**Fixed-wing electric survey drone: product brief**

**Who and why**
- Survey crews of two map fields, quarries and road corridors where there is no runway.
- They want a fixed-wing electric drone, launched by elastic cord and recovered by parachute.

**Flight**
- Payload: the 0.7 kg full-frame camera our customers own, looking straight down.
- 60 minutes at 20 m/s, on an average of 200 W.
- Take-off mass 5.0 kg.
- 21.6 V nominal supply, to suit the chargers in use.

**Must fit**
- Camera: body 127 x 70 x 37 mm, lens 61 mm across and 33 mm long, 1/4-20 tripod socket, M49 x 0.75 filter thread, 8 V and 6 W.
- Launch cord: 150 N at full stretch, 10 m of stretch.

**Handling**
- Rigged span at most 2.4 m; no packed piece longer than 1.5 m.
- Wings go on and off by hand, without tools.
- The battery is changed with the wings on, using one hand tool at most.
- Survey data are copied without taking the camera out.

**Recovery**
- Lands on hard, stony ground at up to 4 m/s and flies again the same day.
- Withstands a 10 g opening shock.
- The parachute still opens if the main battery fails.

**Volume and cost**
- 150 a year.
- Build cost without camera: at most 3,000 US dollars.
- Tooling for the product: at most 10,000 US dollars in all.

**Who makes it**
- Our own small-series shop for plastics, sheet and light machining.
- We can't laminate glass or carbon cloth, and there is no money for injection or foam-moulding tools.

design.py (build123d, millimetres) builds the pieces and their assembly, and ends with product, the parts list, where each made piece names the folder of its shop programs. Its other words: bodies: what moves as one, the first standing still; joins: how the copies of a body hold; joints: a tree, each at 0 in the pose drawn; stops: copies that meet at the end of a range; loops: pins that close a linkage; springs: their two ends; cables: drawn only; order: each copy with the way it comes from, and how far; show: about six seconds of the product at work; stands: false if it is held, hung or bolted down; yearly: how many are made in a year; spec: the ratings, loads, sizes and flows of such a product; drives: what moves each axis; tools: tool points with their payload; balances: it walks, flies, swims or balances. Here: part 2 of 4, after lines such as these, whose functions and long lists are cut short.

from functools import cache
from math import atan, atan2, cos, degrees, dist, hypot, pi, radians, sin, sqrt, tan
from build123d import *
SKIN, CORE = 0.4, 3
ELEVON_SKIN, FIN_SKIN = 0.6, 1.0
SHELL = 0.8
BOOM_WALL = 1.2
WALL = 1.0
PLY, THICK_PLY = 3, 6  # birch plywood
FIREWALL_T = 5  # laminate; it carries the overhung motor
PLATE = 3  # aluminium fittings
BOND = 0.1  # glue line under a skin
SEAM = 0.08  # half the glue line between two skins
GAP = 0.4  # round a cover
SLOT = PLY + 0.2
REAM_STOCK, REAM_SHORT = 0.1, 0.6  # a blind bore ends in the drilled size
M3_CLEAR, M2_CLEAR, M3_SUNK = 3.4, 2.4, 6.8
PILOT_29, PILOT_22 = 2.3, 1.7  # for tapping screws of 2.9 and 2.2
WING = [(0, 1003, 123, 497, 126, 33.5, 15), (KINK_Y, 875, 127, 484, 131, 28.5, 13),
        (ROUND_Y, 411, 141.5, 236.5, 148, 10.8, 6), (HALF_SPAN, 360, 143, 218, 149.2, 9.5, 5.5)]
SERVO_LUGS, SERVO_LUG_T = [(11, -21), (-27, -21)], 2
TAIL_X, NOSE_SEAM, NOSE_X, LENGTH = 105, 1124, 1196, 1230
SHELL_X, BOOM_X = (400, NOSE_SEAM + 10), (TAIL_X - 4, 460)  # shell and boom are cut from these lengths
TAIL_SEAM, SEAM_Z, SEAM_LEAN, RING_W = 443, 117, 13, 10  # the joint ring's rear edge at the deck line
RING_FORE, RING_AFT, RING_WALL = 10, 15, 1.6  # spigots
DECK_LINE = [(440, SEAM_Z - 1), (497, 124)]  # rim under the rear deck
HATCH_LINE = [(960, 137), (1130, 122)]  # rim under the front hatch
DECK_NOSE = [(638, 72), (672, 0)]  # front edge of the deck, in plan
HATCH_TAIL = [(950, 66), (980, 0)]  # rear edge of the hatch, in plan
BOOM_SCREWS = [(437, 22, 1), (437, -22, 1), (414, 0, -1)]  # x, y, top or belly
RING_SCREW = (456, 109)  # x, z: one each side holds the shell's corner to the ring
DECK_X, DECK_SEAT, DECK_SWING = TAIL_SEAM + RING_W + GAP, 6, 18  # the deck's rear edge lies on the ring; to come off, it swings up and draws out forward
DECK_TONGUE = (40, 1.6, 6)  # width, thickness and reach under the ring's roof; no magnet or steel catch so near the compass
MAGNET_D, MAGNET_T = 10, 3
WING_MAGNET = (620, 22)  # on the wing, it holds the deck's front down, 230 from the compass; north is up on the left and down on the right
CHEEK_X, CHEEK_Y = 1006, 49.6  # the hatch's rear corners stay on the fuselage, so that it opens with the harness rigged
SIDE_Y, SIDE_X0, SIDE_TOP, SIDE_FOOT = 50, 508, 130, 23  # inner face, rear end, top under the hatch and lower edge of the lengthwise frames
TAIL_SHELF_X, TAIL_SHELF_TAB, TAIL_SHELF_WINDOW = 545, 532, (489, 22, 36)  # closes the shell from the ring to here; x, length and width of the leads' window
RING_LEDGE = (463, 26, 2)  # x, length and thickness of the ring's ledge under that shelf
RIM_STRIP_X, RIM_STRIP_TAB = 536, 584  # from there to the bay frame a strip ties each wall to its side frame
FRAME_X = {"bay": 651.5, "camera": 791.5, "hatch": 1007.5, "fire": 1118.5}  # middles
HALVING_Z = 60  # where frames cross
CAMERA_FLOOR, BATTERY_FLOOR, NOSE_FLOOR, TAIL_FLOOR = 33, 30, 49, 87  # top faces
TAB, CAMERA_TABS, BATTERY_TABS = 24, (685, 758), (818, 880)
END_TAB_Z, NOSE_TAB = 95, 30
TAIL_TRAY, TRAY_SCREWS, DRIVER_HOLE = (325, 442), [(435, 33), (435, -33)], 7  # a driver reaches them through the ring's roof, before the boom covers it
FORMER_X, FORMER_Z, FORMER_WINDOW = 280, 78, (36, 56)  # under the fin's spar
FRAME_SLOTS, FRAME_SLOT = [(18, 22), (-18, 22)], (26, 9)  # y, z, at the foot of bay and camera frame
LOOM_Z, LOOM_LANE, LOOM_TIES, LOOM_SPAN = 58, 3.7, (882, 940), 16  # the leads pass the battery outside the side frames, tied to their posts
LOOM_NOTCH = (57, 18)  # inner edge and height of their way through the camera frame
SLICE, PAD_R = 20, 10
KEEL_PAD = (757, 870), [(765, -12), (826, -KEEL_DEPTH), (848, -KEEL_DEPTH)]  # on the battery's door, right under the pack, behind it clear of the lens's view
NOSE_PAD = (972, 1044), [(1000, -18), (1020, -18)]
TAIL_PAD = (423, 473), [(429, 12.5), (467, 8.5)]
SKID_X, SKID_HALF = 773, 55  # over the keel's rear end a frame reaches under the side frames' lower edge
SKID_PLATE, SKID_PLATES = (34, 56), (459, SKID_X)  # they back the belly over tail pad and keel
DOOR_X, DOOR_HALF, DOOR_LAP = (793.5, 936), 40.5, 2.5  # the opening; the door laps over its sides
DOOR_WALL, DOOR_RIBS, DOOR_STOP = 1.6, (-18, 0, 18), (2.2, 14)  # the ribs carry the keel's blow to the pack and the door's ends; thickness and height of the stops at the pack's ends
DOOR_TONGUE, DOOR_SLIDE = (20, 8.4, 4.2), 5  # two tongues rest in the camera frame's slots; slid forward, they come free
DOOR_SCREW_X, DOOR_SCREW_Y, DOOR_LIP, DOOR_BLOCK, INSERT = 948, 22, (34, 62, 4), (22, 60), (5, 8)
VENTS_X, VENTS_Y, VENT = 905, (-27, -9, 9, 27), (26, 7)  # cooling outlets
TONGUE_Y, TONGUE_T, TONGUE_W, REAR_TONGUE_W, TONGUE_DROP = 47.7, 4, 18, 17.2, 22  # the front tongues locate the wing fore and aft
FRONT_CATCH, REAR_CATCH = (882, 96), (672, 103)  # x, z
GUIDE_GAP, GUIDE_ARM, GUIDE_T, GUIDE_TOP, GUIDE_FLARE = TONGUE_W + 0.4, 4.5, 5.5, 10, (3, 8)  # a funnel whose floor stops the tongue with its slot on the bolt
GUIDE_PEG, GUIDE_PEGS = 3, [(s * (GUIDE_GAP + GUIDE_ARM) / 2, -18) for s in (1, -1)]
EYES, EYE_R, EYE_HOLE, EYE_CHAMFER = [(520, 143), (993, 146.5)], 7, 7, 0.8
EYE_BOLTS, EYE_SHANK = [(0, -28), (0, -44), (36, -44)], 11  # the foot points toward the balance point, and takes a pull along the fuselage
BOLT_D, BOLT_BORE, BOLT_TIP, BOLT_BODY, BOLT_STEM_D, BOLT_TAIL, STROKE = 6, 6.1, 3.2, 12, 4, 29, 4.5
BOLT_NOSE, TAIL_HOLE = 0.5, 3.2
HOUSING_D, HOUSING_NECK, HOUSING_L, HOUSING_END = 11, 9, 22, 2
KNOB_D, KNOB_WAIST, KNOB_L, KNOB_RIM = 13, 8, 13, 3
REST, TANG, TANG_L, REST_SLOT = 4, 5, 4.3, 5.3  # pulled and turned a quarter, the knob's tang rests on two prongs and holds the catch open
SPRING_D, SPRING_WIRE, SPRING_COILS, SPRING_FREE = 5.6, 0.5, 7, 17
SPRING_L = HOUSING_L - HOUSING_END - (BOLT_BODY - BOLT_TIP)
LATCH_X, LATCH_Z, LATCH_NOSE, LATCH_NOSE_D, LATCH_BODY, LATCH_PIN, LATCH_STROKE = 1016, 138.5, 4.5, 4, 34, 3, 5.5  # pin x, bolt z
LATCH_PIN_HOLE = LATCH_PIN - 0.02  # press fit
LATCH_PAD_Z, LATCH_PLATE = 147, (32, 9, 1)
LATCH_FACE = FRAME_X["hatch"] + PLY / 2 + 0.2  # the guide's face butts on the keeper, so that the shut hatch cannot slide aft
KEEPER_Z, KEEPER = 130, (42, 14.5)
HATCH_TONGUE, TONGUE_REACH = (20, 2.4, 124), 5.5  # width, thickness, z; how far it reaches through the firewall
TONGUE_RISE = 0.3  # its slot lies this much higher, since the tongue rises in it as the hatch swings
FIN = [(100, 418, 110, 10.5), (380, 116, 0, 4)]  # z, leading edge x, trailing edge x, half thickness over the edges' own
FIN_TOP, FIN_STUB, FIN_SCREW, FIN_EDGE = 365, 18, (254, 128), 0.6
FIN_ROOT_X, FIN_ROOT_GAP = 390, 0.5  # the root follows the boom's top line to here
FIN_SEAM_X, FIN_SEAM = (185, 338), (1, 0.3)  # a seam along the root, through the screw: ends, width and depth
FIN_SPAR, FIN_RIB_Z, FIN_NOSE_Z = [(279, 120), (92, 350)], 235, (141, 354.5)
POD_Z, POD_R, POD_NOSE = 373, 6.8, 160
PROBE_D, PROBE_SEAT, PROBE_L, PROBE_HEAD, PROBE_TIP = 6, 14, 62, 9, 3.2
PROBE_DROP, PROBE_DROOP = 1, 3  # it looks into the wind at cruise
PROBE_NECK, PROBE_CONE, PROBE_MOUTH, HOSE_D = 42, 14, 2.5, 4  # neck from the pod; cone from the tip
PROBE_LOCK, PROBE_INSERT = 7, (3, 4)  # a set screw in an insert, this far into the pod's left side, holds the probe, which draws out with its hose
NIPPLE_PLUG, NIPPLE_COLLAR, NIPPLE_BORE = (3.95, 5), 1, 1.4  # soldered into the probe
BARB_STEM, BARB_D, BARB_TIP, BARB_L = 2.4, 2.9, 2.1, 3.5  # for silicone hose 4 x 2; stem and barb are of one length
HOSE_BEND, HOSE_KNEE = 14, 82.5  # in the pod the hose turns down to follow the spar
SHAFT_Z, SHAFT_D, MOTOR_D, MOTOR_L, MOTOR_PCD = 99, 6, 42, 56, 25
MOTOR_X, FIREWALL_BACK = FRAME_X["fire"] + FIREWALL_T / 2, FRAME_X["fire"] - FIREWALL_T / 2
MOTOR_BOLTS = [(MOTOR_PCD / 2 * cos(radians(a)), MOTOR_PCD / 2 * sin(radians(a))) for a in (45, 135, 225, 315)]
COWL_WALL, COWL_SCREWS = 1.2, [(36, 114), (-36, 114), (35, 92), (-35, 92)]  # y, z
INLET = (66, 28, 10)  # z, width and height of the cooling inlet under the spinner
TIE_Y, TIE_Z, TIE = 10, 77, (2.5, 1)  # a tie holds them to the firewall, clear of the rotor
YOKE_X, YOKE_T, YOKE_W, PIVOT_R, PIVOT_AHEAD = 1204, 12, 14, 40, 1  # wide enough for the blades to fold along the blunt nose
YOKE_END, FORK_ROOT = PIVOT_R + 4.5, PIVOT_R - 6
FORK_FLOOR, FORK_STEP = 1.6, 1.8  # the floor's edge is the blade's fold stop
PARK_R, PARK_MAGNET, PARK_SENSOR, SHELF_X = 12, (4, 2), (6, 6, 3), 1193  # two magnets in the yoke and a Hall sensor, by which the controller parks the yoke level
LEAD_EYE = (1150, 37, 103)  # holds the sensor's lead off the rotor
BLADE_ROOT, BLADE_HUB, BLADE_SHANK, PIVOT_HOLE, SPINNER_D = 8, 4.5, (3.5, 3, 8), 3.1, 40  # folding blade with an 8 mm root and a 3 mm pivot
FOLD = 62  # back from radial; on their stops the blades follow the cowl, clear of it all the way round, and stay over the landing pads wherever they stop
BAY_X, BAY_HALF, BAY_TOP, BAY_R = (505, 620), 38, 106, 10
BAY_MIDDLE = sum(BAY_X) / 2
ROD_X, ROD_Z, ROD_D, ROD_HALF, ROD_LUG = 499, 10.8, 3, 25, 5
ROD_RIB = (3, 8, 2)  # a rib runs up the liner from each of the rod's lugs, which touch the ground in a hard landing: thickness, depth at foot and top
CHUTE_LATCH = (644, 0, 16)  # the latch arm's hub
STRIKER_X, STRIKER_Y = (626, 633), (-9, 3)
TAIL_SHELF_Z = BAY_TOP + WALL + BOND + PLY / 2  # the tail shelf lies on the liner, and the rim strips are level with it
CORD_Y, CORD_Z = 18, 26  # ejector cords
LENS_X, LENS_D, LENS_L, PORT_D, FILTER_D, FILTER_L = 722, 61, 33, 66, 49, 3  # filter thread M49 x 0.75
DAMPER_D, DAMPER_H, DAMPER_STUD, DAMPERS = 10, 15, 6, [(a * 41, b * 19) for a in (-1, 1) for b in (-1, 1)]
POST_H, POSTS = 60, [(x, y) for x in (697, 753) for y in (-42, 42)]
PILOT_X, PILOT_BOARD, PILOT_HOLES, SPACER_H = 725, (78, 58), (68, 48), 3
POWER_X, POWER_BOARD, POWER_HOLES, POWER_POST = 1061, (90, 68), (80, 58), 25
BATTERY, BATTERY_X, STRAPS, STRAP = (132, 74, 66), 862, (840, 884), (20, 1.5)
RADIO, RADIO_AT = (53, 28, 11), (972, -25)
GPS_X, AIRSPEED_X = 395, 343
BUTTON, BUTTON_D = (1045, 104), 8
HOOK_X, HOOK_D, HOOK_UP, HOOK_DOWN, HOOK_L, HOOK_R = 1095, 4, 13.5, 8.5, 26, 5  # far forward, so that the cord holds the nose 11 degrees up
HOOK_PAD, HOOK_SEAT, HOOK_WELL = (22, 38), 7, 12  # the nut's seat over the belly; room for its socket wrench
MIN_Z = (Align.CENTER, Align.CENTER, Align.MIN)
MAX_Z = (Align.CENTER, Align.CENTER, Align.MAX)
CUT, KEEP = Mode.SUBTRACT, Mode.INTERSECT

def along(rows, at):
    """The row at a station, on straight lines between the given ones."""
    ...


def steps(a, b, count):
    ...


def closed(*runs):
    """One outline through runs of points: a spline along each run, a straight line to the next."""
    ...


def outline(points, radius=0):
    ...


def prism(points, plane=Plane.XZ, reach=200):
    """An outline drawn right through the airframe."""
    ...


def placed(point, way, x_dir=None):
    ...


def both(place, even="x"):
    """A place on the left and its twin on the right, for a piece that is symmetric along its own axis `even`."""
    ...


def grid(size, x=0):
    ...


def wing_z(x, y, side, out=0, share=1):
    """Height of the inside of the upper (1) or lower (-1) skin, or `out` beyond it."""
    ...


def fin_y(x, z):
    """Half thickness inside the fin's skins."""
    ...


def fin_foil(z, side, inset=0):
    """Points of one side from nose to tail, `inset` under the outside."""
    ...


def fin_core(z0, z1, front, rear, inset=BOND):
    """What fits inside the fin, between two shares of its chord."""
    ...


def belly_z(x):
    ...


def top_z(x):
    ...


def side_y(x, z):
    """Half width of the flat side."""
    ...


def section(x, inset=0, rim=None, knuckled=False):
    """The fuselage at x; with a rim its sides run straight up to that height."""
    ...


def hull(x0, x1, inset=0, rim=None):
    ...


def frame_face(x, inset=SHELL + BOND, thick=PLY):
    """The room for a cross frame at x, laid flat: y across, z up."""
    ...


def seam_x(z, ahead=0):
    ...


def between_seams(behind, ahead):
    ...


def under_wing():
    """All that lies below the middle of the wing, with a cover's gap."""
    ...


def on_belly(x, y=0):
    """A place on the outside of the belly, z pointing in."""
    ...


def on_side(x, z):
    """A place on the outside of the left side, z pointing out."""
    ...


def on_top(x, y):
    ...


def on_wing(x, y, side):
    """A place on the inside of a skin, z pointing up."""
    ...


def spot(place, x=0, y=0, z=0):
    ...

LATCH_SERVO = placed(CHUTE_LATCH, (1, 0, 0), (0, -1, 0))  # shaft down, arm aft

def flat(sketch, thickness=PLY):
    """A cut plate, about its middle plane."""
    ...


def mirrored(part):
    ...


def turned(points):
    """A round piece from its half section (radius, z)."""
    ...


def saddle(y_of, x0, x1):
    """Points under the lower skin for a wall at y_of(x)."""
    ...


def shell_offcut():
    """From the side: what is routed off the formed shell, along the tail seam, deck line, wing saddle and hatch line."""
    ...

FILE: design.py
def belly_openings():
    with BuildSketch() as plan:
        with Locations((BAY_MIDDLE, 0)):
            RectangleRounded(BAY_X[1] - BAY_X[0], 2 * BAY_HALF, BAY_R)
        with Locations((STRIKER_X[1] - 10, 0)):
            RectangleRounded(26, 24, 4)
        with Locations(*[(ROD_X + 4, s * (ROD_HALF - ROD_LUG / 2)) for s in (1, -1)]):
            RectangleRounded(20, ROD_LUG + 2, 2.1)
        with Locations((LENS_X, 0)):
            Circle(PORT_D / 2)
        with Locations((sum(DOOR_X) / 2, 0)):
            RectangleRounded(DOOR_X[1] - DOOR_X[0], 2 * DOOR_HALF, 3)
        with Locations((DOOR_SCREW_X, DOOR_SCREW_Y), (DOOR_SCREW_X, -DOOR_SCREW_Y), (HOOK_X, 0)):
            Circle(2.5)
    return plan.sketch


def side_holes(side):
    """x, z and diameter."""
    return [(*c, HOUSING_D + 0.3) for c in (REAR_CATCH, FRONT_CATCH)] + [(*BUTTON, BUTTON_D + 0.6)] * (side > 0)


RING_SCREWS = both(on_side(*RING_SCREW))


def make_fuselage_shell():
    with BuildPart() as shell:
        add(hull(*SHELL_X, 0, 150))
        split(bisect_by=Plane.YZ.offset(NOSE_SEAM - GAP), keep=Keep.BOTTOM)
        add(hull(*SHELL_X, SHELL, 152), mode=CUT)
        extrude(Plane.XZ * shell_offcut(), 100, dir=(0, 1, 0), both=True, mode=CUT)
        extrude(belly_openings(), 40, dir=(0, 0, 1), mode=CUT)
        for side in (1, -1):
            for x, z, d in side_holes(side):
                with Locations(placed((x, 0, z), (0, side, 0))):
                    Cylinder(d / 2, 100, align=MIN_Z, mode=CUT)
        with Locations(*RING_SCREWS):
            Cylinder(M2_CLEAR / 2, 6, mode=CUT)
    return shell.part


def boom_screw_place(x, y, side):
    return placed((x, y, on_top(x, y)), (top_z(x - 1) - top_z(x + 1), 2 * y / 700, 2)) if side > 0 else on_belly(x, y) * Rot(180, 0, 0)


def make_joint_ring():
    spigot = SHELL + BOND
    with BuildPart() as ring:
        add(hull(405, 475, spigot) & between_seams(RING_W / 2 + 1, RING_W + RING_FORE))
        add(hull(395, 465, BOOM_WALL + 0.2) & between_seams(-RING_AFT, RING_W / 2))
        add(prism([(seam_x(SEAM_Z, RING_W - 1), SEAM_Z - 3), (480, SEAM_Z - 3), (480, 150), (seam_x(SEAM_Z, RING_W - 1), 150)]), mode=CUT)
        add(hull(400, 470) & between_seams(0, RING_W))
        add(hull(440, 465, WALL + GAP) & prism([(DECK_X - 2, SEAM_Z + 2), (DECK_X + DECK_SEAT, SEAM_Z + 2), (DECK_X + DECK_SEAT, 150), (DECK_X - 2, 150)], reach=42))  # the deck's seat
        add(hull(390, 480, WALL + RING_WALL), mode=CUT)
        with Locations((DECK_X - GAP, 0, SEAM_Z)):  # gap for the deck's tongue
            Box(2 * DECK_SEAT, DECK_TONGUE[0] + 0.6, 30, align=(Align.MIN, Align.CENTER, Align.MIN), mode=CUT)
        with Locations((RING_LEDGE[0], 0, TAIL_SHELF_Z - PLY / 2 - BOND)):
            ledge = Box(RING_LEDGE[1], 120, RING_LEDGE[2], align=MAX_Z, mode=Mode.PRIVATE)
        add(ledge & hull(435, 485, spigot + 0.05))
        with Locations((TRAY_SCREWS[0][0], 0, TAIL_FLOOR - PLY)):  # bar under the sensor tray
            Box(12, 2 * side_y(TRAY_SCREWS[0][0] - 6, TAIL_FLOOR - 11) - 3.6, 3, align=MAX_Z)
        with Locations(*[(x, y, TAIL_FLOOR - PLY) for x, y in TRAY_SCREWS]):
            Cylinder(3.5, 8, align=MAX_Z)
            Cylinder(PILOT_29 / 2, 8, align=MAX_Z, mode=CUT)
        with Locations(*[(x, y, SEAM_Z) for x, y in TRAY_SCREWS]):
            Cylinder(DRIVER_HOLE / 2, 20, align=MIN_Z, mode=CUT)
        with Locations(*[boom_screw_place(*s) * Pos(0, 0, -2) for s in BOOM_SCREWS]):
            Cylinder(3.5, 8, align=MAX_Z)
            Cylinder(PILOT_29 / 2, 18, mode=CUT)
        with Locations(*[p * Pos(0, 0, -2) for p in RING_SCREWS]):
            Cylinder(3, 5, align=MAX_Z)
            Cylinder(PILOT_22 / 2, 12, mode=CUT)
    return ring.part


def fin_root(above):
    """A block over the boom's top line."""
    rows = [(x, top_z(x) + above) for x in (TAIL_X, FIN_ROOT_X)]
    return prism([(-20, along(rows, -20)[0]), (440, along(rows, 440)[0]), (440, 400), (-20, 400)])


FIN_SPAR_WAY = Vector(FIN_SPAR[1][0] - FIN_SPAR[0][0], 0, FIN_SPAR[1][1] - FIN_SPAR[0][1])
FIN_SPAR_PLACE = placed((FIN_SPAR[0][0], 0, FIN_SPAR[0][1]), FIN_SPAR_WAY.cross(Vector(0, 1, 0)), FIN_SPAR_WAY)
FIN_FOOT = (22, 11)  # length and width of the spar's tenon
FIN_MOUNT_WALL, FIN_POCKETS = 1.8, [(140, 248), (290, 410)]  # behind and ahead of the spar's socket
FIN_PEGS = [(312, 9), (200, 4)]  # x and diameter of the holes that locate the fin; the hose passes through the first


def make_tail_boom():
    with BuildPart() as boom:
        add(hull(*BOOM_X) & between_seams(-360, -0.3))
        split(bisect_by=Plane.YZ.offset(TAIL_X), keep=Keep.TOP)
        add(hull(*BOOM_X, BOOM_WALL), mode=CUT)
        for x, d in FIN_PEGS:
            with Locations((x, 0, top_z(x))):
                Cylinder(d / 2, 8, mode=CUT)
        with Locations(*[boom_screw_place(*s) for s in BOOM_SCREWS]):
            Cylinder(M3_CLEAR / 2, 6, mode=CUT)
    return boom.part


def make_boom_former():
    with BuildSketch() as former:
        add(frame_face(FORMER_X, BOOM_WALL + BOND))
        with Locations((0, FORMER_Z)):
            RectangleRounded(*FORMER_WINDOW, 12, mode=CUT)
    return flat(former.sketch)


def make_fin_mount():
    """Bonded on the boom; the fin's skins and spar are bonded to it."""
    with BuildPart() as mount:
        add(fin_core(100, 150, 0.06, 0.8) - fin_root(FIN_STUB))
        add(hull(*BOOM_X, -BOND), mode=CUT)
        for x, d in FIN_PEGS:
            with Locations((x, 0, top_z(x))):
                Cylinder(d / 2 - 0.2, 6)
        with Locations((FIN_PEGS[0][0], 0, top_z(FIN_PEGS[0][0]))):
            Cylinder(HOSE_D / 2 + 1, 8, mode=CUT)
        with Locations(FIN_SPAR_PLACE * Pos(30, 0, 0)):
            Box(60.2, FIN_FOOT[1] + 0.3, SLOT + 0.1, mode=CUT)
        for ends in FIN_POCKETS:
            add(fin_core(99, 151, 0.07, 0.79, FIN_MOUNT_WALL) & prism([(x, top_z(x) + FIN_MOUNT_WALL) for x in ends] + [(x, 160) for x in ends[::-1]]), mode=CUT)
        with Locations(placed((FIN_SCREW[0], 0, FIN_SCREW[1]), (0, 1, 0))):
            Cylinder(PILOT_22 / 2, 30, mode=CUT)
    return mount.part


def make_tail_cap():
    with BuildPart() as cap:
        add(hull(TAIL_X - 2.5, TAIL_X - 0.2))
        add(Solid.make_loft([Pos(d, 0, 0) * section(TAIL_X, BOOM_WALL + 0.2) for d in (-1, 6)], True))
        with BuildSketch(Plane.YZ.offset(TAIL_X - 4)):  # cooling outlet
            with Locations((0, (belly_z(TAIL_X) + top_z(TAIL_X)) / 2)), GridLocations(1, 6.5, 1, 4):
                SlotOverall(6.5, 4)
        extrude(amount=12, mode=CUT)
    return cap.part


def eye_slots(eye, length, width):
    with BuildSketch() as plan:
        with Locations(*[(eye[0], s * (SIDE_Y + PLY + PLATE / 2)) for s in (1, -1)]):
            RectangleRounded(length, width, 0.5)
    return plan.sketch


WING_MAGNETS = both(on_wing(*WING_MAGNET, 1) * Pos(0, 0, SKIN + BOND / 2))
DECK_MAGNETS = [p * Pos(0, 0, MAGNET_T + 0.02) for p in WING_MAGNETS]


def make_rear_deck():
    (x0, y0), (x1, _) = DECK_NOSE
    rear, (width, thick, reach) = DECK_X, DECK_TONGUE

    def under_roof(x, down=0):
        return x, on_top(x, width / 2) - WALL - RING_WALL - BOND - down

    with BuildPart() as deck:
        add(hull(rear, x1 + 5))
        add(hull(rear - 5, x1 + 10, WALL), mode=CUT)
        with Locations(*DECK_MAGNETS):
            Cylinder(MAGNET_D / 2 + 1.6, MAGNET_T + 5, align=MIN_Z)
            Cylinder(MAGNET_D / 2 + 0.1, MAGNET_T, align=MIN_Z, mode=CUT)
        add(hull(rear, x1 + 5), mode=KEEP)
        add(prism([(x, z + GAP) for x, z in DECK_LINE] + [(700, DECK_LINE[1][1]), (700, 0), (DECK_LINE[0][0], 0)]), mode=CUT)
        add(under_wing(), mode=CUT)
        with BuildSketch():
            with BuildLine():
                ThreePointArc((x0, -y0), (x1, 0), (x0, y0))
                Polyline((x0, y0), (700, y0), (700, -y0), (x0, -y0))
            make_face()
            add(eye_slots(EYES[0], 2 * EYE_R + 5, PLATE + 1))
        extrude(amount=200, dir=(0, 0, 1), mode=CUT)
        with BuildSketch(Plane.XZ):  # tongue under the ring's roof, with a lead-in
            tip, root = rear - GAP - reach, (rear + 0.2, rear + 7)
            add(outline([under_roof(tip, thick), under_roof(tip, 0.7), under_roof(tip + 2), under_roof(root[0]),
                         *[(x, top_z(x) - 0.65) for x in root], under_roof(rear + 3, thick)]))
        extrude(amount=width / 2, both=True)
    return deck.part


def pin_slot():
    with BuildSketch() as plan:
        with Locations((LATCH_X + LATCH_STROKE / 2, 0)):
            SlotOverall(LATCH_STROKE + LATCH_PIN, LATCH_PIN + 0.6)
    return plan.sketch


def hatch_corners(beyond):
    """What the hatch leaves to the two cheeks."""
    x, y = CHEEK_X + beyond, CHEEK_Y - beyond
    return [prism([(930, s * y), (x, s * y), (x, s * 80), (930, s * 80)], Plane.XY) for s in (1, -1)]


def above_hatch_line(gap):
    return prism([(x, along(HATCH_LINE, x)[0] + gap) for x in (930, 1140)] + [(1140, 170), (930, 170)])


@cache
def make_left_cheek():
    """Bonded on the side frame and into the shell's rim, round the front eye lug; the wing lifts out behind it."""
    rear = [(along(WING, y)[0] + 2, y) for y in (70, CHEEK_Y)]
    with BuildPart() as cheek:
        add(hull(955, 1015) & above_hatch_line(BOND))
        add(hull(950, 1020, SHELL + BOND))
        split(bisect_by=Plane.XY.offset(SIDE_TOP + BOND), keep=Keep.TOP)
        add(prism(rear + [(CHEEK_X, y) for _, y in rear[::-1]], Plane.XY), mode=KEEP)
        extrude(eye_slots(EYES[1], 2 * EYE_R + 1, PLATE + 0.5), 200, mode=CUT)
    return cheek.part


def make_right_cheek():
    return mirrored(make_left_cheek())


def make_front_hatch():
    (x0, y0), (x1, _) = HATCH_TAIL
    width, thick, z = HATCH_TONGUE
    bore = LATCH_BODY + SPRING_L
    with BuildPart() as hatch:
        add(hull(x0 - 5, NOSE_SEAM - 1))
        add(hull(x0 - 10, NOSE_SEAM + 5, WALL) - hatch_corners(GAP + WALL), mode=CUT)
        add(above_hatch_line(GAP), mode=KEEP)
        add(Pos(1, 0, 0) * under_wing(), mode=CUT)
        add(prism([(x0, -y0), (x1, 0), (x0, y0), (930, y0), (930, -y0)], Plane.XY), mode=CUT)
        add(hatch_corners(GAP), mode=CUT)
        with BuildSketch(Plane.XZ):  # the bolt's guide
            ends = (LATCH_FACE, LATCH_FACE + bore + 2)
            Polygon(*[(x, LATCH_Z - 4.5) for x in ends], *[(x, top_z(x) - WALL / 2) for x in steps(*ends[::-1], 5)], align=None)
        extrude(amount=4.5, both=True)
        with BuildSketch(Plane.XY.offset(LATCH_PAD_Z)):
            with Locations((LATCH_X + LATCH_STROKE / 2, 0)):
                SlotOverall(*LATCH_PLATE[:2])
        extrude(amount=-1)
        with Locations((LATCH_FACE, 0, LATCH_PAD_Z - 0.5)):
            Box(22, 8, 4, align=(Align.MIN, Align.CENTER, Align.MAX))
        with Locations(placed((LATCH_FACE - 1, 0, LATCH_Z), (1, 0, 0))):
            Cylinder(BOLT_D / 2 + 0.2, bore + 1, align=MIN_Z, mode=CUT)
        extrude(Pos(0, 0, LATCH_Z) * pin_slot(), 20, mode=CUT)
        with BuildSketch(Plane.XZ):  # tongue into the firewall
            wall = FIREWALL_BACK
            Polygon((wall - 5, z - thick / 2), (wall + TONGUE_REACH - 1, z - thick / 2), (wall + TONGUE_REACH, z - thick / 4), (wall + TONGUE_REACH, z + thick / 4), (wall + TONGUE_REACH - 1, z + thick / 2),
                    (wall - GAP, z + thick / 2), (wall - GAP, top_z(wall) - 0.6), (wall - 5, top_z(wall) - 0.2), align=None)
        extrude(amount=width / 2, both=True)
    return hatch.part


def make_latch_plate():
    with BuildSketch() as plate:
        SlotOverall(*LATCH_PLATE[:2])
        SlotOverall(LATCH_STROKE + LATCH_PIN + 1, LATCH_PIN + 1, mode=CUT)
    return flat(plate.sketch, LATCH_PLATE[2])


def make_hatch_bolt():
    r, nose = BOLT_D / 2, LATCH_NOSE_D / 2
    with BuildPart() as bolt:
        add(turned([(0, -LATCH_NOSE), (nose - BOLT_NOSE, -LATCH_NOSE), (nose, BOLT_NOSE - LATCH_NOSE), (nose, 0), (r, 0), (r, LATCH_BODY - 0.2), (r - 0.2, LATCH_BODY), (0, LATCH_BODY)]))
        with Locations((0, 0, LATCH_X - LATCH_FACE)):
            Cylinder(LATCH_PIN_HOLE / 2, BOLT_D + 2, rotation=(0, 90, 0), mode=CUT)
    return bolt.part

def make_nose_cowl():
    with BuildPart() as cowl:
        add(hull(NOSE_SEAM, NOSE_X))
        add(Pos(-1, 0, 0) * hull(NOSE_SEAM - 2, NOSE_X + 2, COWL_WALL), mode=CUT)  # set back, for the wall's sake where the nose is steep
        for y, z in COWL_SCREWS:
            with Locations(placed((MOTOR_X, y, z), (1, 0, 0))):
                Cylinder(3.5, 11, align=MIN_Z)
                Cylinder(PILOT_29 / 2, 9, align=MIN_Z, mode=CUT)
            with BuildSketch(Plane.XY.offset(z)):  # web from the boss to the wall
                a, b, s = NOSE_SEAM + 1, MOTOR_X + 11, y / abs(y)
                add(outline([(a, y + 2 * s), (b, y + 2 * s), (b, s * (side_y(b, z) - 0.7)), (a, s * (side_y(a, z) - 0.7))]))
            extrude(amount=1.5, both=True)
        with BuildSketch(Plane.XY.offset(SHAFT_Z)):  # shelf of the parking sensor
            ends = (SHELF_X, SHELF_X - 2)
            add(outline([(x, PARK_R - 4) for x in ends] + [(x, side_y(x, SHAFT_Z) - 1.5) for x in ends[::-1]]))
        extrude(amount=PARK_SENSOR[1] / 2, both=True)
        x, y, z = LEAD_EYE
        with BuildSketch(Plane.YZ.offset(x)):  # eye of the sensor's lead
            add(outline([(y - 3.5, z - 3.5), (side_y(x, z) - 0.8, z - 3.5), (side_y(x, z) - 0.8, z + 3.5), (y - 3.5, z + 3.5)]))
            with Locations((y, z)):
                Circle(2, mode=CUT)
        extrude(amount=1.5, both=True)
        with BuildSketch(Plane.YZ.offset(1160)), Locations((0, INLET[0])):
            SlotOverall(*INLET[1:])
        extrude(amount=40, mode=CUT)
    return cowl.part


EYE_SCREWS = [(x + way * dx, z + dz) for (x, z), way in zip(EYES, (1, -1)) for dx, dz in EYE_BOLTS]


def make_side_frame():
    fore = FRAME_X["hatch"] - PLY / 2 - 0.1
    nose = along(WING, SIDE_Y)[0] + 3
    seat = saddle(lambda x: SIDE_Y + PLY / 2, SIDE_X0, nose - 8)
    with BuildSketch() as frame:
        add(Face(closed(seat, [(nose, seat[-1][1] + 2)], [(nose, SIDE_TOP)], [(fore, SIDE_TOP)], [(fore, 56)], [(905, SIDE_FOOT)], [(640, SIDE_FOOT)], [(SIDE_X0, 90)])))
        with Locations((fore, END_TAB_Z)):
            Rectangle(2 * PLY, TAB)
        with Locations((FRAME_X["bay"], HALVING_Z + 0.05), (FRAME_X["camera"], HALVING_Z + 0.05)):
            Rectangle(SLOT, 60, align=(Align.CENTER, Align.MAX), mode=CUT)
        with Locations(*[(x, CAMERA_FLOOR - PLY / 2) for x in CAMERA_TABS], *[(x, BATTERY_FLOOR - PLY / 2) for x in BATTERY_TABS], *[(x, TAIL_SHELF_Z) for x in (TAIL_SHELF_TAB, RIM_STRIP_TAB)]):
            Rectangle(TAB + 0.2, SLOT, mode=CUT)
        with Locations(FRONT_CATCH, REAR_CATCH):
            Circle(HOUSING_NECK / 2 + 0.05, mode=CUT)
            with Locations(*GUIDE_PEGS):
                Circle(GUIDE_PEG / 2 + 0.1, mode=CUT)
        with Locations(*EYE_SCREWS, *[(x, LOOM_Z + s * LOOM_SPAN / 2) for x in LOOM_TIES for s in (1, -1)]):
            Circle(M3_CLEAR / 2, mode=CUT)
        for window in ([(572, 73), (638, 40), (638, 100), (572, 100)], [(690, 43), (780, 43), (780, 98), (690, 102)], [(802, 37), (865, 37), (865, 97), (802, 99)],
                       [(899, 37), (934, 47), (934, 99), (899, 98)], [(946, 50.5), (979, 60), (979, 87), (946, 87)]):
            add(outline(window, 6), mode=CUT)
    return flat(frame.sketch)


def along_wall(x0, x1):
    """Points a glue line inside the left wall, for a plate at the tail shelf's height."""
    return [(x, side_y(x, TAIL_SHELF_Z - PLY / 2) - SHELL - BOND) for x in steps(x0, x1, 6)]


def make_tail_shelf():
    """Bonded to the ring's ledge, both walls and the liner, and tabbed into the side frames: it makes the open shell a box under the tail."""
    inside = SIDE_Y - BOND
    wall = along_wall(seam_x(SEAM_Z, RING_W + RING_FORE), SIDE_X0 - BOND)
    left = [wall, [(wall[-1][0], inside)], [(TAIL_SHELF_X, inside)]]
    with BuildSketch() as shelf:
        add(Face(closed(*[[(x, -y) for x, y in run] for run in left], *[run[::-1] for run in left[::-1]])))
        with Locations((TAIL_SHELF_TAB, 0)):
            Rectangle(TAB, 2 * (SIDE_Y + PLY - BOND))
        with Locations((TAIL_SHELF_WINDOW[0], 0)):
            RectangleRounded(*TAIL_SHELF_WINDOW[1:], 8, mode=CUT)
    return flat(shelf.sketch)


def make_rim_strip():
    fore, inside = FRAME_X["bay"] - SLOT / 2, SIDE_Y + PLY + BOND
    with BuildSketch() as strip:
        add(Face(closed([(RIM_STRIP_X, inside)], [(fore, inside)], along_wall(fore, RIM_STRIP_X))))
        with Locations((RIM_STRIP_TAB, SIDE_Y + BOND)):
            Rectangle(TAB, 2 * PLY, align=(Align.CENTER, Align.MIN))
    return flat(strip.sketch)


def halved_frame(name, floor, notched=False):
    """A cross frame that halves into the side frames; open down to the floor height."""
    x = FRAME_X[name]
    with BuildSketch() as frame:
        add(frame_face(x))
        with Locations((0, wing_z(x + PLY, 0, -1, SKIN + 3))):
            Rectangle(200, 100, align=(Align.CENTER, Align.MIN), mode=CUT)
        with Locations(*[(s * (SIDE_Y + PLY / 2), HALVING_Z - 0.05) for s in (1, -1)]):
            Rectangle(SLOT, 100, align=(Align.CENTER, Align.MIN), mode=CUT)
        with Locations((0, floor)):
            RectangleRounded(2 * SIDE_Y - 12, 120, 10, align=(Align.CENTER, Align.MIN), mode=CUT)
        with Locations(*FRAME_SLOTS):
            SlotOverall(*FRAME_SLOT, mode=CUT)
        if notched:
            with Locations(*[(s * (LOOM_NOTCH[0] + 10), LOOM_Z) for s in (1, -1)]):
                RectangleRounded(20, LOOM_NOTCH[1], 2, mode=CUT)
    return flat(frame.sketch)


def make_bay_frame():
    """Open down to the camera's floor, so that a driver reaches the latch servo's screws."""
    return halved_frame("bay", CAMERA_FLOOR)


def make_camera_frame():
    return halved_frame("camera", 52, notched=True)


def make_skid_frame():
    """Carries the keel pad's blow from the belly to the camera's floor and the side frames."""
    with BuildSketch() as frame:
        Rectangle(2 * SKID_HALF, SIDE_FOOT - BOND, align=(Align.CENTER, Align.MIN))
        Rectangle(2 * (SIDE_Y - BOND), CAMERA_FLOOR - PLY - BOND, align=(Align.CENTER, Align.MIN))
        Rectangle(TAB, CAMERA_FLOOR - BOND, align=(Align.CENTER, Align.MIN))
        add(frame_face(SKID_X - PLY / 2), mode=KEEP)
        Rectangle(SKID_PLATE[1] + 0.4, belly_z(SKID_X) + SHELL + BOND + PLY, align=(Align.CENTER, Align.MIN), mode=CUT)
    return flat(frame.sketch, THICK_PLY)


def make_skid_plate():
    with BuildSketch() as plate:
        RectangleRounded(*SKID_PLATE, 4)
    return flat(plate.sketch)


def make_hatch_frame():
    with BuildSketch() as frame:
        add(frame_face(FRAME_X["hatch"]))
        with Locations((0, KEEPER_Z)):
            Rectangle(140, 30, align=(Align.CENTER, Align.MIN), mode=CUT)
        with Locations((0, 88)):
            RectangleRounded(88, 62, 10, mode=CUT)
        with Locations(*[(s * (SIDE_Y + PLY / 2), END_TAB_Z) for s in (1, -1)]):
            Rectangle(SLOT, TAB + 0.2, mode=CUT)
        with Locations((0, NOSE_FLOOR - PLY / 2)):
            Rectangle(NOSE_TAB + 0.2, SLOT, mode=CUT)
        with Locations((0, 35)):
            SlotOverall(50, 10, mode=CUT)
    return flat(frame.sketch)


def make_latch_keeper():
    """Bonded to the hatch frame while it sits on the bolt, so that the hatch has no play."""
    with BuildSketch() as keeper:
        with Locations((0, KEEPER_Z)):
            Trapezoid(*KEEPER, 50, align=(Align.CENTER, Align.MIN))
        with Locations((0, LATCH_Z)):
            Circle(LATCH_NOSE_D / 2 + 0.2, mode=CUT)
    return flat(keeper.sketch)


LEAD_PORT = (0, 65, 30, 16)  # y, z, width and height of the firewall's opening for the motor leads and air


def make_firewall():
    with BuildSketch() as wall:
        add(frame_face(FRAME_X["fire"], SHELL + 2 * BOND, FIREWALL_T))
        add(outline([(-60, 122), (-30, 122), (-18, 130), (18, 130), (30, 122), (60, 122), (60, 150), (-60, 150)]), mode=CUT)
        with Locations((0, SHAFT_Z)):
            Circle(5, mode=CUT)
            with Locations(*MOTOR_BOLTS):
                Circle(M3_CLEAR / 2, mode=CUT)
        with Locations(*COWL_SCREWS, (TIE_Y, TIE_Z), (-TIE_Y, TIE_Z)):
            Circle(M3_CLEAR / 2, mode=CUT)
        with Locations(LEAD_PORT[:2]):
            SlotOverall(*LEAD_PORT[2:], mode=CUT)
        with Locations((26, SHAFT_Z), (-26, SHAFT_Z)):  # cooling air
            SlotOverall(22, 9, rotation=90, mode=CUT)
        with Locations((0, NOSE_FLOOR - PLY / 2)):
            SlotOverall(NOSE_TAB + SLOT + 0.2, SLOT, mode=CUT)
        with Locations((0, HATCH_TONGUE[2] + TONGUE_RISE)):
            SlotOverall(HATCH_TONGUE[0] + 4, SLOT, mode=CUT)
    return flat(wall.sketch, FIREWALL_T)


def make_camera_floor():
    with BuildSketch() as floor:
        with Locations(((FRAME_X["bay"] + FRAME_X["camera"]) / 2, 0)):
            Rectangle(FRAME_X["camera"] - FRAME_X["bay"] - SLOT, 2 * SIDE_Y - 0.2)
        with Locations(*[(x, 0) for x in CAMERA_TABS]):
            Rectangle(TAB, 2 * (SIDE_Y + PLY))
        with Locations((LENS_X, 0)):
            Circle(PORT_D / 2 + 2, mode=CUT)
            with Locations(*DAMPERS):
                Circle(M3_CLEAR / 2, mode=CUT)
        with Locations((SKID_X, 0)):
            Rectangle(THICK_PLY + 0.2, TAB + 0.2, mode=CUT)
        with Locations(*POSTS):
            Circle(M3_CLEAR / 2, mode=CUT)
    return flat(floor.sketch)


def make_battery_tray():
    """Frames the battery's way in from below; ahead of that it carries radio and backup battery."""
    rear, fore, half = FRAME_X["camera"] + SLOT / 2, FRAME_X["hatch"] - SLOT / 2, SIDE_Y - 0.1
    with BuildSketch() as tray:
        Polygon((rear, -half), (905, -half), (fore, -41), (fore, 41), (905, half), (rear, half), align=None)
        with Locations(*[(x, 0) for x in BATTERY_TABS]):
            Rectangle(TAB, 2 * (SIDE_Y + PLY))
        with Locations((DOOR_X[1], 0)):
            RectangleRounded(200, 2 * DOOR_HALF, 3, align=(Align.MAX, Align.CENTER), mode=CUT)
        with Locations(*[(RADIO_AT[0] + 7, y) for y in (RADIO_AT[1], 5)]):
            RectangleRounded(RADIO[0] - 18, RADIO[1] - 10, 5, mode=CUT)
    return flat(tray.sketch)


DOOR_SCREWS = [on_belly(DOOR_SCREW_X, s * DOOR_SCREW_Y) for s in (1, -1)]


def make_battery_door():
    """The pack is strapped to it and the keel pad bonded under it; both come out with it."""
    rear, fore, half = BATTERY_X - BATTERY[0] / 2 - BOND, BATTERY_X + BATTERY[0] / 2 + BOND, BATTERY[1] / 2
    nose = DOOR_SCREW_X + 9
    with BuildPart() as door:
        with BuildSketch():
            add(outline([(x, s * (DOOR_HALF + DOOR_LAP)) for x, s in ((DOOR_X[0] - 1, 1), (DOOR_X[0] - 1, -1), (nose, -1), (nose, 1))], 4))
            with Locations(*[(VENTS_X, y) for y in VENTS_Y]):
                SlotOverall(*VENT, mode=CUT)
        extrude(amount=BATTERY_FLOOR)
        add(hull(DOOR_X[0] - 20, nose + 20, -BOND - DOOR_WALL), mode=KEEP)
        with BuildSketch(Plane(on_belly(DOOR_SCREW_X)).offset(-BOND - DOOR_LIP[2])), Locations((8 - DOOR_LIP[0] / 2, 0)):  # thick lip under the screws
            RectangleRounded(*DOOR_LIP[:2], 6)
        extrude(amount=DOOR_LIP[2])
        add(hull(DOOR_X[0] - 25, nose + 25, -BOND), mode=CUT)
        with BuildSketch(*[Plane.XZ.offset(y) for y in (DOOR_WALL / 2 - half, *DOOR_RIBS, half - DOOR_WALL / 2)]):  # ribs under the pack, slit for its straps
            add(outline([(x, belly_z(x) - 0.7) for x in steps(rear - 1, fore + 1, 7)] + [(fore + 1, BATTERY_FLOOR), (rear - 1, BATTERY_FLOOR)]))
            with Locations(*[(x, BATTERY_FLOOR - PLY) for x in STRAPS]):
                Rectangle(STRAP[0] + 2, 2 * STRAP[1], align=(Align.CENTER, Align.MAX), mode=CUT)
            with Locations(*[(x, BATTERY_FLOOR - 9) for x in (fore - 24, fore - 11)]):
                Circle(4, mode=CUT)
        extrude(amount=DOOR_WALL / 2, both=True)
        with Locations(*[(BATTERY_X, y, BATTERY_FLOOR) for y in DOOR_RIBS]):
            Box(fore - rear + 2, 8, DOOR_WALL, align=MAX_Z)
        for x, way in ((rear, -1), (fore, 1)):  # stops
            with BuildSketch(Plane.YZ.offset(x)):
                add(outline([(-half, belly_z(x) - 0.7), (half, belly_z(x) - 0.7), (half, BATTERY_FLOOR + DOOR_STOP[1]), (-half, BATTERY_FLOOR + DOOR_STOP[1])]))
                if way > 0:
                    with Locations(*[(y, BATTERY_FLOOR - 7) for y in VENTS_Y]):
                        Circle(5, mode=CUT)
            extrude(amount=way * DOOR_STOP[0])
        with BuildSketch(Plane.YZ.offset(rear - DOOR_STOP[0])), Locations(*FRAME_SLOTS):
            SlotOverall(*DOOR_TONGUE[:2])
        extrude(amount=-DOOR_TONGUE[2])
        chamfer(door.edges().group_by(Axis.X)[0], 0.5)
        with Locations(*DOOR_SCREWS):
            Cylinder(2.25, 12, mode=CUT)
    return door.part


def make_door_block():
    """Bonded between the belly and the battery tray; its two inserts take the door's screws."""
    with BuildPart() as block:
        with BuildSketch(), Locations((DOOR_SCREW_X, 0)):
            RectangleRounded(*DOOR_BLOCK, 3)
            RectangleRounded(DOOR_BLOCK[0] - 6, 2 * DOOR_SCREW_Y - 14, 2, mode=CUT)
        extrude(amount=BATTERY_FLOOR - PLY - BOND)
        add(hull(DOOR_SCREW_X - 40, DOOR_SCREW_X + 40, SHELL + BOND), mode=KEEP)
        with Locations(*DOOR_SCREWS):
            Cylinder(INSERT[0] / 2, 40, mode=CUT)
    return block.part


def make_nose_tray():
    rear, fore = FRAME_X["hatch"] + SLOT / 2, FIREWALL_BACK - BOND
    with BuildSketch() as tray:
        Polygon((rear, -42), (fore, -34), (fore, 34), (rear, 42), align=None)
        with Locations((rear - PLY, 0)):
            Rectangle(PLY + fore - rear + FIREWALL_T, NOSE_TAB, align=(Align.MIN, Align.CENTER))
        with Locations(*grid(POWER_HOLES, POWER_X)):
            Circle(M3_CLEAR / 2, mode=CUT)
        with Locations((POWER_X, 0)), GridLocations(1, 52, 1, 2):
            SlotOverall(56, 12, mode=CUT)
        with Locations((HOOK_X, 0)):
            Circle(HOOK_WELL / 2, mode=CUT)
    return flat(tray.sketch)


def make_autopilot_tray():
    with BuildSketch() as tray:
        with Locations((PILOT_X, 0)):
            RectangleRounded(PILOT_BOARD[0] + 2, 94, 6)
            RectangleRounded(54, 56, 8, mode=CUT)
        with Locations(*POSTS):
            Circle(M3_CLEAR / 2, mode=CUT)
    with BuildPart() as plate:
        extrude(tray.sketch, PLY / 2, both=True)
        with Locations(*[placed((x, y, -PLY / 2), (0, 0, -1)) for x, y in grid(PILOT_HOLES, PILOT_X)]):  # no head stands over the camera
            CounterSinkHole(M3_CLEAR / 2, M3_SUNK / 2, counter_sink_angle=90)
    return plate.part


def make_sensor_tray():
    with BuildSketch() as tray:
        add(outline([(TAIL_TRAY[0], -16), (TAIL_TRAY[1], -40), (TAIL_TRAY[1], 40), (TAIL_TRAY[0], 16)], 4))
        with Locations((GPS_X, 0)):
            Circle(13, mode=CUT)
        with Locations(*TRAY_SCREWS):
            Circle(M3_CLEAR / 2, mode=CUT)
    return flat(tray.sketch)


def make_eye_lug():
    with BuildPart() as lug:
        with BuildSketch():
            Circle(EYE_R)
            toe, heel = EYE_BOLTS[-1]
            with Locations((0, heel / 2)):
                SlotCenterToCenter(-heel, EYE_SHANK, rotation=90)
            with Locations((toe / 2, heel)):
                SlotCenterToCenter(toe, EYE_SHANK)
            Polygon((0, EYE_BOLTS[0][1]), (0, heel), (toe * 0.7, heel), align=None)  # gusset
            Circle(EYE_HOLE / 2, mode=CUT)
            with Locations(*EYE_BOLTS):
                Circle(1.5, mode=CUT)  # M3
        extrude(amount=PLATE / 2, both=True)
        chamfer([e for e in lug.edges().filter_by(GeomType.CIRCLE) if abs(e.radius - EYE_HOLE / 2) < 0.01], EYE_CHAMFER)  # spares the harness
    return lug.part


def make_tongue_guide():
    """Origin on the catch's axis, on the side frame's inner face; z points inboard."""
    inner, outer = GUIDE_GAP / 2, GUIDE_GAP / 2 + GUIDE_ARM
    arm = [(inner, -TONGUE_DROP), (inner, GUIDE_TOP - GUIDE_FLARE[1]), (inner + GUIDE_FLARE[0], GUIDE_TOP), (outer, GUIDE_TOP), (outer, -TONGUE_DROP - GUIDE_ARM)]
    with BuildPart() as guide:
        with BuildSketch():
            add(outline(arm + [(-x, y) for x, y in arm[::-1]]))
        extrude(amount=GUIDE_T)
        with Locations(*GUIDE_PEGS):
            Cylinder(GUIDE_PEG / 2, PLY - 0.2, align=MAX_Z)
        chamfer(guide.edges().group_by(Axis.Z)[0], 0.4)
    return guide.part


def make_catch_housing():
    bore, neck, r, floor = BOLT_BORE / 2, HOUSING_NECK / 2, HOUSING_D / 2, HOUSING_L - HOUSING_END
    end = HOUSING_L + REST
    with BuildPart() as housing:
        add(turned([(bore, 0), (neck - 0.3, 0), (neck, 0.3), (neck, PLY), (r, PLY), (r, end - 0.5), (r - 0.5, end), (TAIL_HOLE / 2, end), (TAIL_HOLE / 2, floor),
                    (bore - REAM_STOCK, floor), (bore - REAM_STOCK, floor - REAM_SHORT), (bore, floor - REAM_SHORT)]))
        with Locations((0, 0, HOUSING_L)):
            Box(HOUSING_D, REST_SLOT, REST, align=MIN_Z, mode=CUT)
    return housing.part


BOLT_STOP = HOUSING_L - HOUSING_END - STROKE  # the stem's shoulder meets the housing's end


def make_catch_bolt():
    r, stem, back = BOLT_D / 2, BOLT_STEM_D / 2, BOLT_BODY - BOLT_TIP
    return turned([(0, -BOLT_TIP), (r - BOLT_NOSE, -BOLT_TIP), (r, BOLT_NOSE - BOLT_TIP), (r, back), (stem, back), (stem, BOLT_STOP), (1.5, BOLT_STOP),
                   (1.5, BOLT_TAIL - 0.4), (1.1, BOLT_TAIL), (0, BOLT_TAIL)])


def make_catch_knob():
    r, waist = KNOB_D / 2, KNOB_WAIST / 2
    with BuildPart() as knob:
        add(turned([(1.5, 0), (waist, 0), (waist, KNOB_L - KNOB_RIM - r + waist), (r, KNOB_L - KNOB_RIM), (r, KNOB_L - 0.5), (r - 0.5, KNOB_L), (1.5, KNOB_L)]))
        with GridLocations(1, TANG + KNOB_WAIST, 1, 2):
            Box(KNOB_D, KNOB_WAIST, TANG_L, align=MIN_Z, mode=CUT)
    return knob.part


def tube(outside, bore, length):
    with BuildPart() as piece:
        Cylinder(outside / 2, length, align=MIN_Z)
        Cylinder(bore / 2, length, align=MIN_Z, mode=CUT)
    return piece.part


def make_catch_spring():
    return tube(SPRING_D, SPRING_D - 2 * SPRING_WIRE, SPRING_L)


def make_launch_hook():
    with BuildPart() as hook:
        with BuildLine(Plane.XZ):
            FilletPolyline((0, HOOK_UP), (0, -HOOK_DOWN), (-HOOK_L, -HOOK_DOWN), radius=HOOK_R)
        with BuildSketch(Plane.XY.offset(HOOK_UP)):
            Circle(HOOK_D / 2)
        sweep()
    return hook.part


def make_hook_pad():
    """Bonded to the belly below and the nose tray above, which share the cord's pull."""
    with BuildPart() as pad:
        with BuildSketch(), Locations((HOOK_X, 0)):
            RectangleRounded(*HOOK_PAD, 3)
            with GridLocations(1, HOOK_PAD[1] - 13, 1, 2):
                RectangleRounded(HOOK_PAD[0] - 5, 8, 2, mode=CUT)
        extrude(amount=NOSE_FLOOR - PLY - BOND)
        add(hull(HOOK_X - 40, NOSE_SEAM, SHELL + BOND), mode=KEEP)
        with Locations(on_belly(HOOK_X) * Pos(0, 0, HOOK_SEAT)):
            Cylinder(HOOK_WELL / 2, 20, align=MIN_Z, mode=CUT)
            Cylinder(2.25, 20, mode=CUT)
    return pad.part


def pad_slice(sole, *seats):
    """From the side. A seat is a stretch of its top: both ends, and its depth under the belly."""
    top = [[(x, belly_z(x) - depth - BOND) for x in steps(x0, x1, 6)] for x0, x1, depth in seats]
    with BuildSketch() as pad:
        add(Face(closed(*[[corner] for corner in sole], *[run[::-1] for run in top[::-1]])))
        fillet([pad.vertices().sort_by_distance(corner)[0] for corner in sole], PAD_R)
    return flat(pad.sketch, SLICE)


def make_keel_pad():
    """Behind the door it only lies under the belly."""
    ((rear, fore), sole), door = KEEL_PAD, DOOR_X[0] - 1.2
    return pad_slice(sole, (rear, door, 0), (door, fore, BOND + DOOR_WALL))


def make_nose_pad():
    return pad_slice(NOSE_PAD[1], (*NOSE_PAD[0], 0))


def make_tail_pad():
    return pad_slice(TAIL_PAD[1], (*TAIL_PAD[0], 0))


# ================================================================ fin
FIN_SEAM_LINE = [(x, top_z(x) + FIN_SCREW[1] - top_z(FIN_SCREW[0])) for x in FIN_SEAM_X]


def fin_seam():
    """What the seam takes out of the left skin."""
    width, depth = FIN_SEAM
    strip = prism([(x, z - width / 2) for x, z in FIN_SEAM_LINE] + [(x, z + width / 2) for x, z in FIN_SEAM_LINE[::-1]], Plane.XZ.offset(-8), 7)
    return strip - Solid.make_loft([closed(fin_foil(z, 1, depth), [(along(FIN, z)[1], -2, z)]) for z in (FIN[0][0], FIN_TOP)], True)


@cache
def make_left_fin_skin():
    with BuildPart() as skin:
        add(Solid.make_loft([closed(fin_foil(z, 1), [(along(FIN, z)[1], SEAM, z)]) for z in (FIN[0][0], FIN_TOP)], True))
        add(Solid.make_loft([closed(fin_foil(z, 1, FIN_SKIN), [(along(FIN, z)[1], -2, z)]) for z in (FIN[0][0] - 1, FIN_TOP + 1)], True), mode=CUT)
        add(fin_root(FIN_ROOT_GAP), mode=KEEP)
        add(fin_seam(), mode=CUT)
        with Locations(placed((FIN_SCREW[0], 0, FIN_SCREW[1]), (0, 1, 0))):
            Cylinder(M2_CLEAR / 2, 40, mode=CUT)
    return skin.part


def make_right_fin_skin():
    return mirrored(make_left_fin_skin())


def make_fin_nose():
    """Fills the leading edge: both skins are bonded round it."""
    with BuildPart() as nose:
        add(Solid.make_loft([closed(*[fin_foil(z, side, FIN_SKIN + BOND / 2)[2:5][::side] for side in (1, -1)]) for z in FIN_NOSE_Z], True))
    return nose.part


def make_fin_spar():
    def half(s):
        return min(fin_y(p.X, p.Z) for p in (spot(FIN_SPAR_PLACE, s, 0, d) for d in (-PLY / 2, PLY / 2))) - BOND
    stations = steps(FIN_FOOT[0] + 4, FIN_SPAR_WAY.length, 6)
    with BuildSketch() as spar:
        add(Face(closed([(s, half(s)) for s in stations], [(s, -half(s)) for s in stations[::-1]])))
        Rectangle(FIN_FOOT[0] + 5, FIN_FOOT[1], align=(Align.MIN, Align.CENTER))
    return flat(spar.sketch)


def make_fin_rib():
    spar = along([p[::-1] for p in FIN_SPAR], FIN_RIB_Z + PLY / 2)[0]
    xs = steps(spar - 2.1, along(FIN, FIN_RIB_Z)[1] + 20, 7)
    half = [min(fin_y(x, FIN_RIB_Z + d) for d in (-PLY / 2, PLY / 2)) - BOND for x in xs]
    with BuildSketch() as rib:
        add(Face(closed(list(zip(xs, half)), [(x, -y) for x, y in zip(xs, half)][::-1])))
    return flat(rib.sketch)


PROBE = Pos(POD_NOSE, 0, POD_Z - PROBE_DROP) * Rot(0, 90 + PROBE_DROOP, 0)
PROBE_SCREW = PROBE * placed((0, PROBE_D / 2 + 0.2 + PROBE_INSERT[1], -PROBE_LOCK), (0, 1, 0))  # on the boss's face
HOSE_START, HOSE_TURN = (POD_NOSE - PROBE_SEAT + 1, 0, POD_Z), Vector(HOSE_KNEE, 0, POD_Z)


def make_fin_pod():
    tail = along(FIN, POD_Z)[1]
    with BuildPart() as pod:
        for x, wide in ((-2, 0.6), (45, 4.6), (90, POD_R - 0.2), (125, POD_R - 0.1), (POD_NOSE, POD_R - 0.1)):
            with BuildSketch(Plane.YZ.offset(x)), Locations((0, POD_Z)):
                Ellipse(wide, POD_R)
        loft()
        add(Solid.make_loft([closed(fin_foil(z, 1), fin_foil(z, -1)[::-1]) for z in (FIN_TOP + 0.3, POD_Z - 1)], True))
        add(fin_core(FIN_TOP - 10, FIN_TOP + 1, 0.05, 0.8))
        add(prism([(along(FIN, z)[1] + 0.2, z) for z in (360, 385)] + [(tail - 20, 385), (tail - 20, 360)]), mode=CUT)
        with Locations(PROBE):
            Cylinder(PROBE_D / 2 + 0.1, 2 * (PROBE_SEAT + NIPPLE_COLLAR), mode=CUT)
        with Locations(PROBE_SCREW):
            Cylinder(PROBE_INSERT[0], 3, align=MAX_Z)
            Cylinder(PROBE_INSERT[0] / 2, PROBE_INSERT[1] + 1, align=MAX_Z, mode=CUT)
        with BuildLine():
            FilletPolyline(HOSE_START, HOSE_TURN, HOSE_TURN - FIN_SPAR_WAY.normalized() * 35, radius=HOSE_BEND)
        with BuildSketch(Plane.YZ.offset(HOSE_START[0])), Locations((0, POD_Z)):
            Circle(HOSE_D / 2 + 0.5)
        sweep(mode=CUT)
        with BuildSketch(Plane.XY.offset(FIN_TOP - 11)):  # cored out from below
            add(outline([(40, -1), (70, -2.1), (90, -2.2), (90, 2.2), (70, 2.1), (40, 1)]))
        extrude(amount=POD_Z + 3 - FIN_TOP + 11, mode=CUT)
    return pod.part


PROBE_BORE, PROBE_LAND = 46.8, 2  # the bore from the rear; the head's band


def make_pitot_probe():
    r, head, tip = PROBE_D / 2, PROBE_HEAD / 2, PROBE_TIP / 2
    cone = PROBE_L - PROBE_CONE
    return turned([(HOSE_D / 2, -PROBE_SEAT), (r, -PROBE_SEAT), (r, PROBE_NECK), (head, cone - PROBE_LAND), (head, cone), (tip, PROBE_L),
                   (PROBE_MOUTH / 2, PROBE_L), (PROBE_MOUTH / 2, PROBE_BORE - PROBE_SEAT + 0.45), (HOSE_D / 2, PROBE_BORE - PROBE_SEAT)])


def make_hose_nipple():
    """Origin on the probe's rear face."""
    bore, plug, collar, stem = NIPPLE_BORE / 2, NIPPLE_PLUG[0] / 2, PROBE_D / 2, BARB_STEM / 2
    barb, tip = -NIPPLE_COLLAR - BARB_L, -NIPPLE_COLLAR - 2 * BARB_L
    return turned([(bore, tip), (BARB_TIP / 2, tip), (BARB_D / 2, barb), (stem, barb), (stem, -NIPPLE_COLLAR), (collar, -NIPPLE_COLLAR), (collar, 0),
                   (plug, 0), (plug, NIPPLE_PLUG[1] - 0.3), (plug - 0.3, NIPPLE_PLUG[1]), (bore, NIPPLE_PLUG[1])])


# ================================================================ propeller
def fold_stop():
    """Radius of the edge of the fork's floor, on which a blade's shank lies when folded."""
    wide, narrow, length = BLADE_SHANK
    drop, taper, a = YOKE_T / 2 + PIVOT_AHEAD - FORK_FLOOR, (wide - narrow) / length, radians(FOLD)
    return PIVOT_R + (drop * (cos(a) + taper * sin(a)) - wide) / (sin(a) - taper * cos(a))


def make_yoke():
    """z along the shaft, x along the arms."""
    with BuildPart() as yoke:
        with BuildSketch():
            RectangleRounded(2 * YOKE_END, YOKE_W, 1)
            Circle(SHAFT_D / 2, mode=CUT)
        extrude(amount=YOKE_T / 2, both=True)
        with BuildSketch(Plane.XY.offset(FORK_FLOOR - YOKE_T / 2)), GridLocations(2 * (FORK_ROOT + 10), 1, 2, 1):
            RectangleRounded(20, BLADE_ROOT + 0.2, 2.1)
        extrude(amount=YOKE_T, mode=CUT)
        with Locations((0, 0, -YOKE_T / 2)):
            with GridLocations(2 * (fold_stop() + 5), 1, 2, 1):
                Box(10, YOKE_W, FORK_STEP, align=MIN_Z, mode=CUT)
            with GridLocations(2 * PARK_R, 1, 2, 1):
                Cylinder(PARK_MAGNET[0] / 2 + 0.05, PARK_MAGNET[1], align=MIN_Z, mode=CUT)
        with Locations((0, 0, PIVOT_AHEAD)), GridLocations(2 * PIVOT_R, 1, 2, 1):
            Cylinder(PIVOT_HOLE / 2, YOKE_W, rotation=(90, 0, 0), mode=CUT)
        with Locations(placed((0, 0, 0), (0, 1, 0))):
            Cylinder(2, YOKE_W, align=MIN_Z, mode=CUT)  # M4
    return yoke.part


SPINNER_SEAT = 13  # the screw's seat, ahead of the yoke's middle


def make_spinner():
    r, tip, base = SPINNER_D / 2, LENGTH - YOKE_X, NOSE_X + 1.2 - YOKE_X
    with BuildPart() as spinner:
        with BuildSketch(Plane.XZ):
            with BuildLine():
                ThreePointArc((r, base), (r - 5.2, 11), (3.6, tip))
                Polyline((3.6, tip), (3, tip), (3, SPINNER_SEAT), (M3_CLEAR / 2, SPINNER_SEAT), (M3_CLEAR / 2, YOKE_T / 2), (5.5, YOKE_T / 2), (5.5, 17.5), (7.5, 17.5), (r - 6.8, 10.5), (r - 1.5, base), (r, base))
            make_face()
        revolve(axis=Axis.Z)
        with Locations((0, 0, YOKE_T / 2)):
            Box(SPINNER_D + 2, YOKE_W + 0.4, 20, align=MAX_Z, mode=CUT)
    return spinner.part

# ================================================================ parachute bay
def make_bay_liner():
    length, middle = BAY_X[1] - BAY_X[0], BAY_MIDDLE
    with BuildPart() as liner:
        with BuildSketch(), Locations((middle, 0)):
            RectangleRounded(length + 2 * WALL, 2 * (BAY_HALF + WALL), BAY_R + WALL)
        extrude(amount=BAY_TOP + WALL, taper=1)
        with BuildSketch(), Locations((middle - 4, 0)):
            RectangleRounded(length + 22, 2 * BAY_HALF + 12, BAY_R)
        add(extrude(amount=40, mode=Mode.PRIVATE) - hull(470, 660, SHELL + BOND + 1.4))  # bonding flange
        add(hull(475, 655, SHELL + BOND), mode=KEEP)
        for p in [spot(LATCH_SERVO, x, y) for x, y in SERVO_LUGS]:  # gussets of the servo's posts
            with BuildSketch(Plane.XZ.offset(-p.Y)):
                Polygon((BAY_X[1] - 1, p.Z - 16), (BAY_X[1] + 2, p.Z - 16), (p.X - 4, p.Z - 2), (p.X - 4, p.Z + 2), (BAY_X[1] - 1, p.Z + 20), align=None)
            extrude(amount=0.8, both=True)
        with BuildSketch(*[Plane.XZ.offset(s * (ROD_HALF - ROD_LUG / 2)) for s in (1, -1)]):  # ribs over the rod's lugs
            thick, foot, top = ROD_RIB
            low, back = belly_z(ROD_X) + SHELL + WALL, BAY_X[0] - WALL
            head = back + BAY_TOP * tan(radians(1))
            Polygon((back - foot, low), (head + WALL / 2, low), (head + WALL / 2, BAY_TOP), (head - top, BAY_TOP), align=None)
        extrude(amount=thick / 2, both=True)
        with BuildSketch(), Locations((middle, 0)):
            RectangleRounded(length, 2 * BAY_HALF, BAY_R)
        extrude(amount=BAY_TOP, taper=1, mode=CUT)
        with Locations((STRIKER_X[1] - 4, 0, 0)):
            Box(14, 24, 40, mode=CUT)
        for s in (1, -1):  # lugs of the cover's rod
            with BuildSketch(Plane.XZ.offset(s * (ROD_HALF - ROD_LUG / 2))):
                with Locations((ROD_X, ROD_Z + 3.4)):
                    SlotOverall(14.4, 7.6, rotation=90)
                with Locations((ROD_X, ROD_Z)):
                    Circle(ROD_D / 2 + 0.1, mode=CUT)
            extrude(amount=ROD_LUG / 2, both=True)
        with Locations(*[LATCH_SERVO * Pos(x, y, -SERVO_LUG_T / 2) for x, y in SERVO_LUGS]):
            Cylinder(3.2, CHUTE_LATCH[0] - BAY_X[1] - SERVO_LUG_T / 2 + 0.1, align=MAX_Z)
            Cylinder(PILOT_22 / 2, 8, align=MAX_Z, mode=CUT)
        with Locations(*[placed((middle, s * CORD_Y, CORD_Z), (1, 0, 0)) for s in (1, -1)]):
            Cylinder(2.5, length + 10, mode=CUT)  # for the ejector cords
    return liner.part
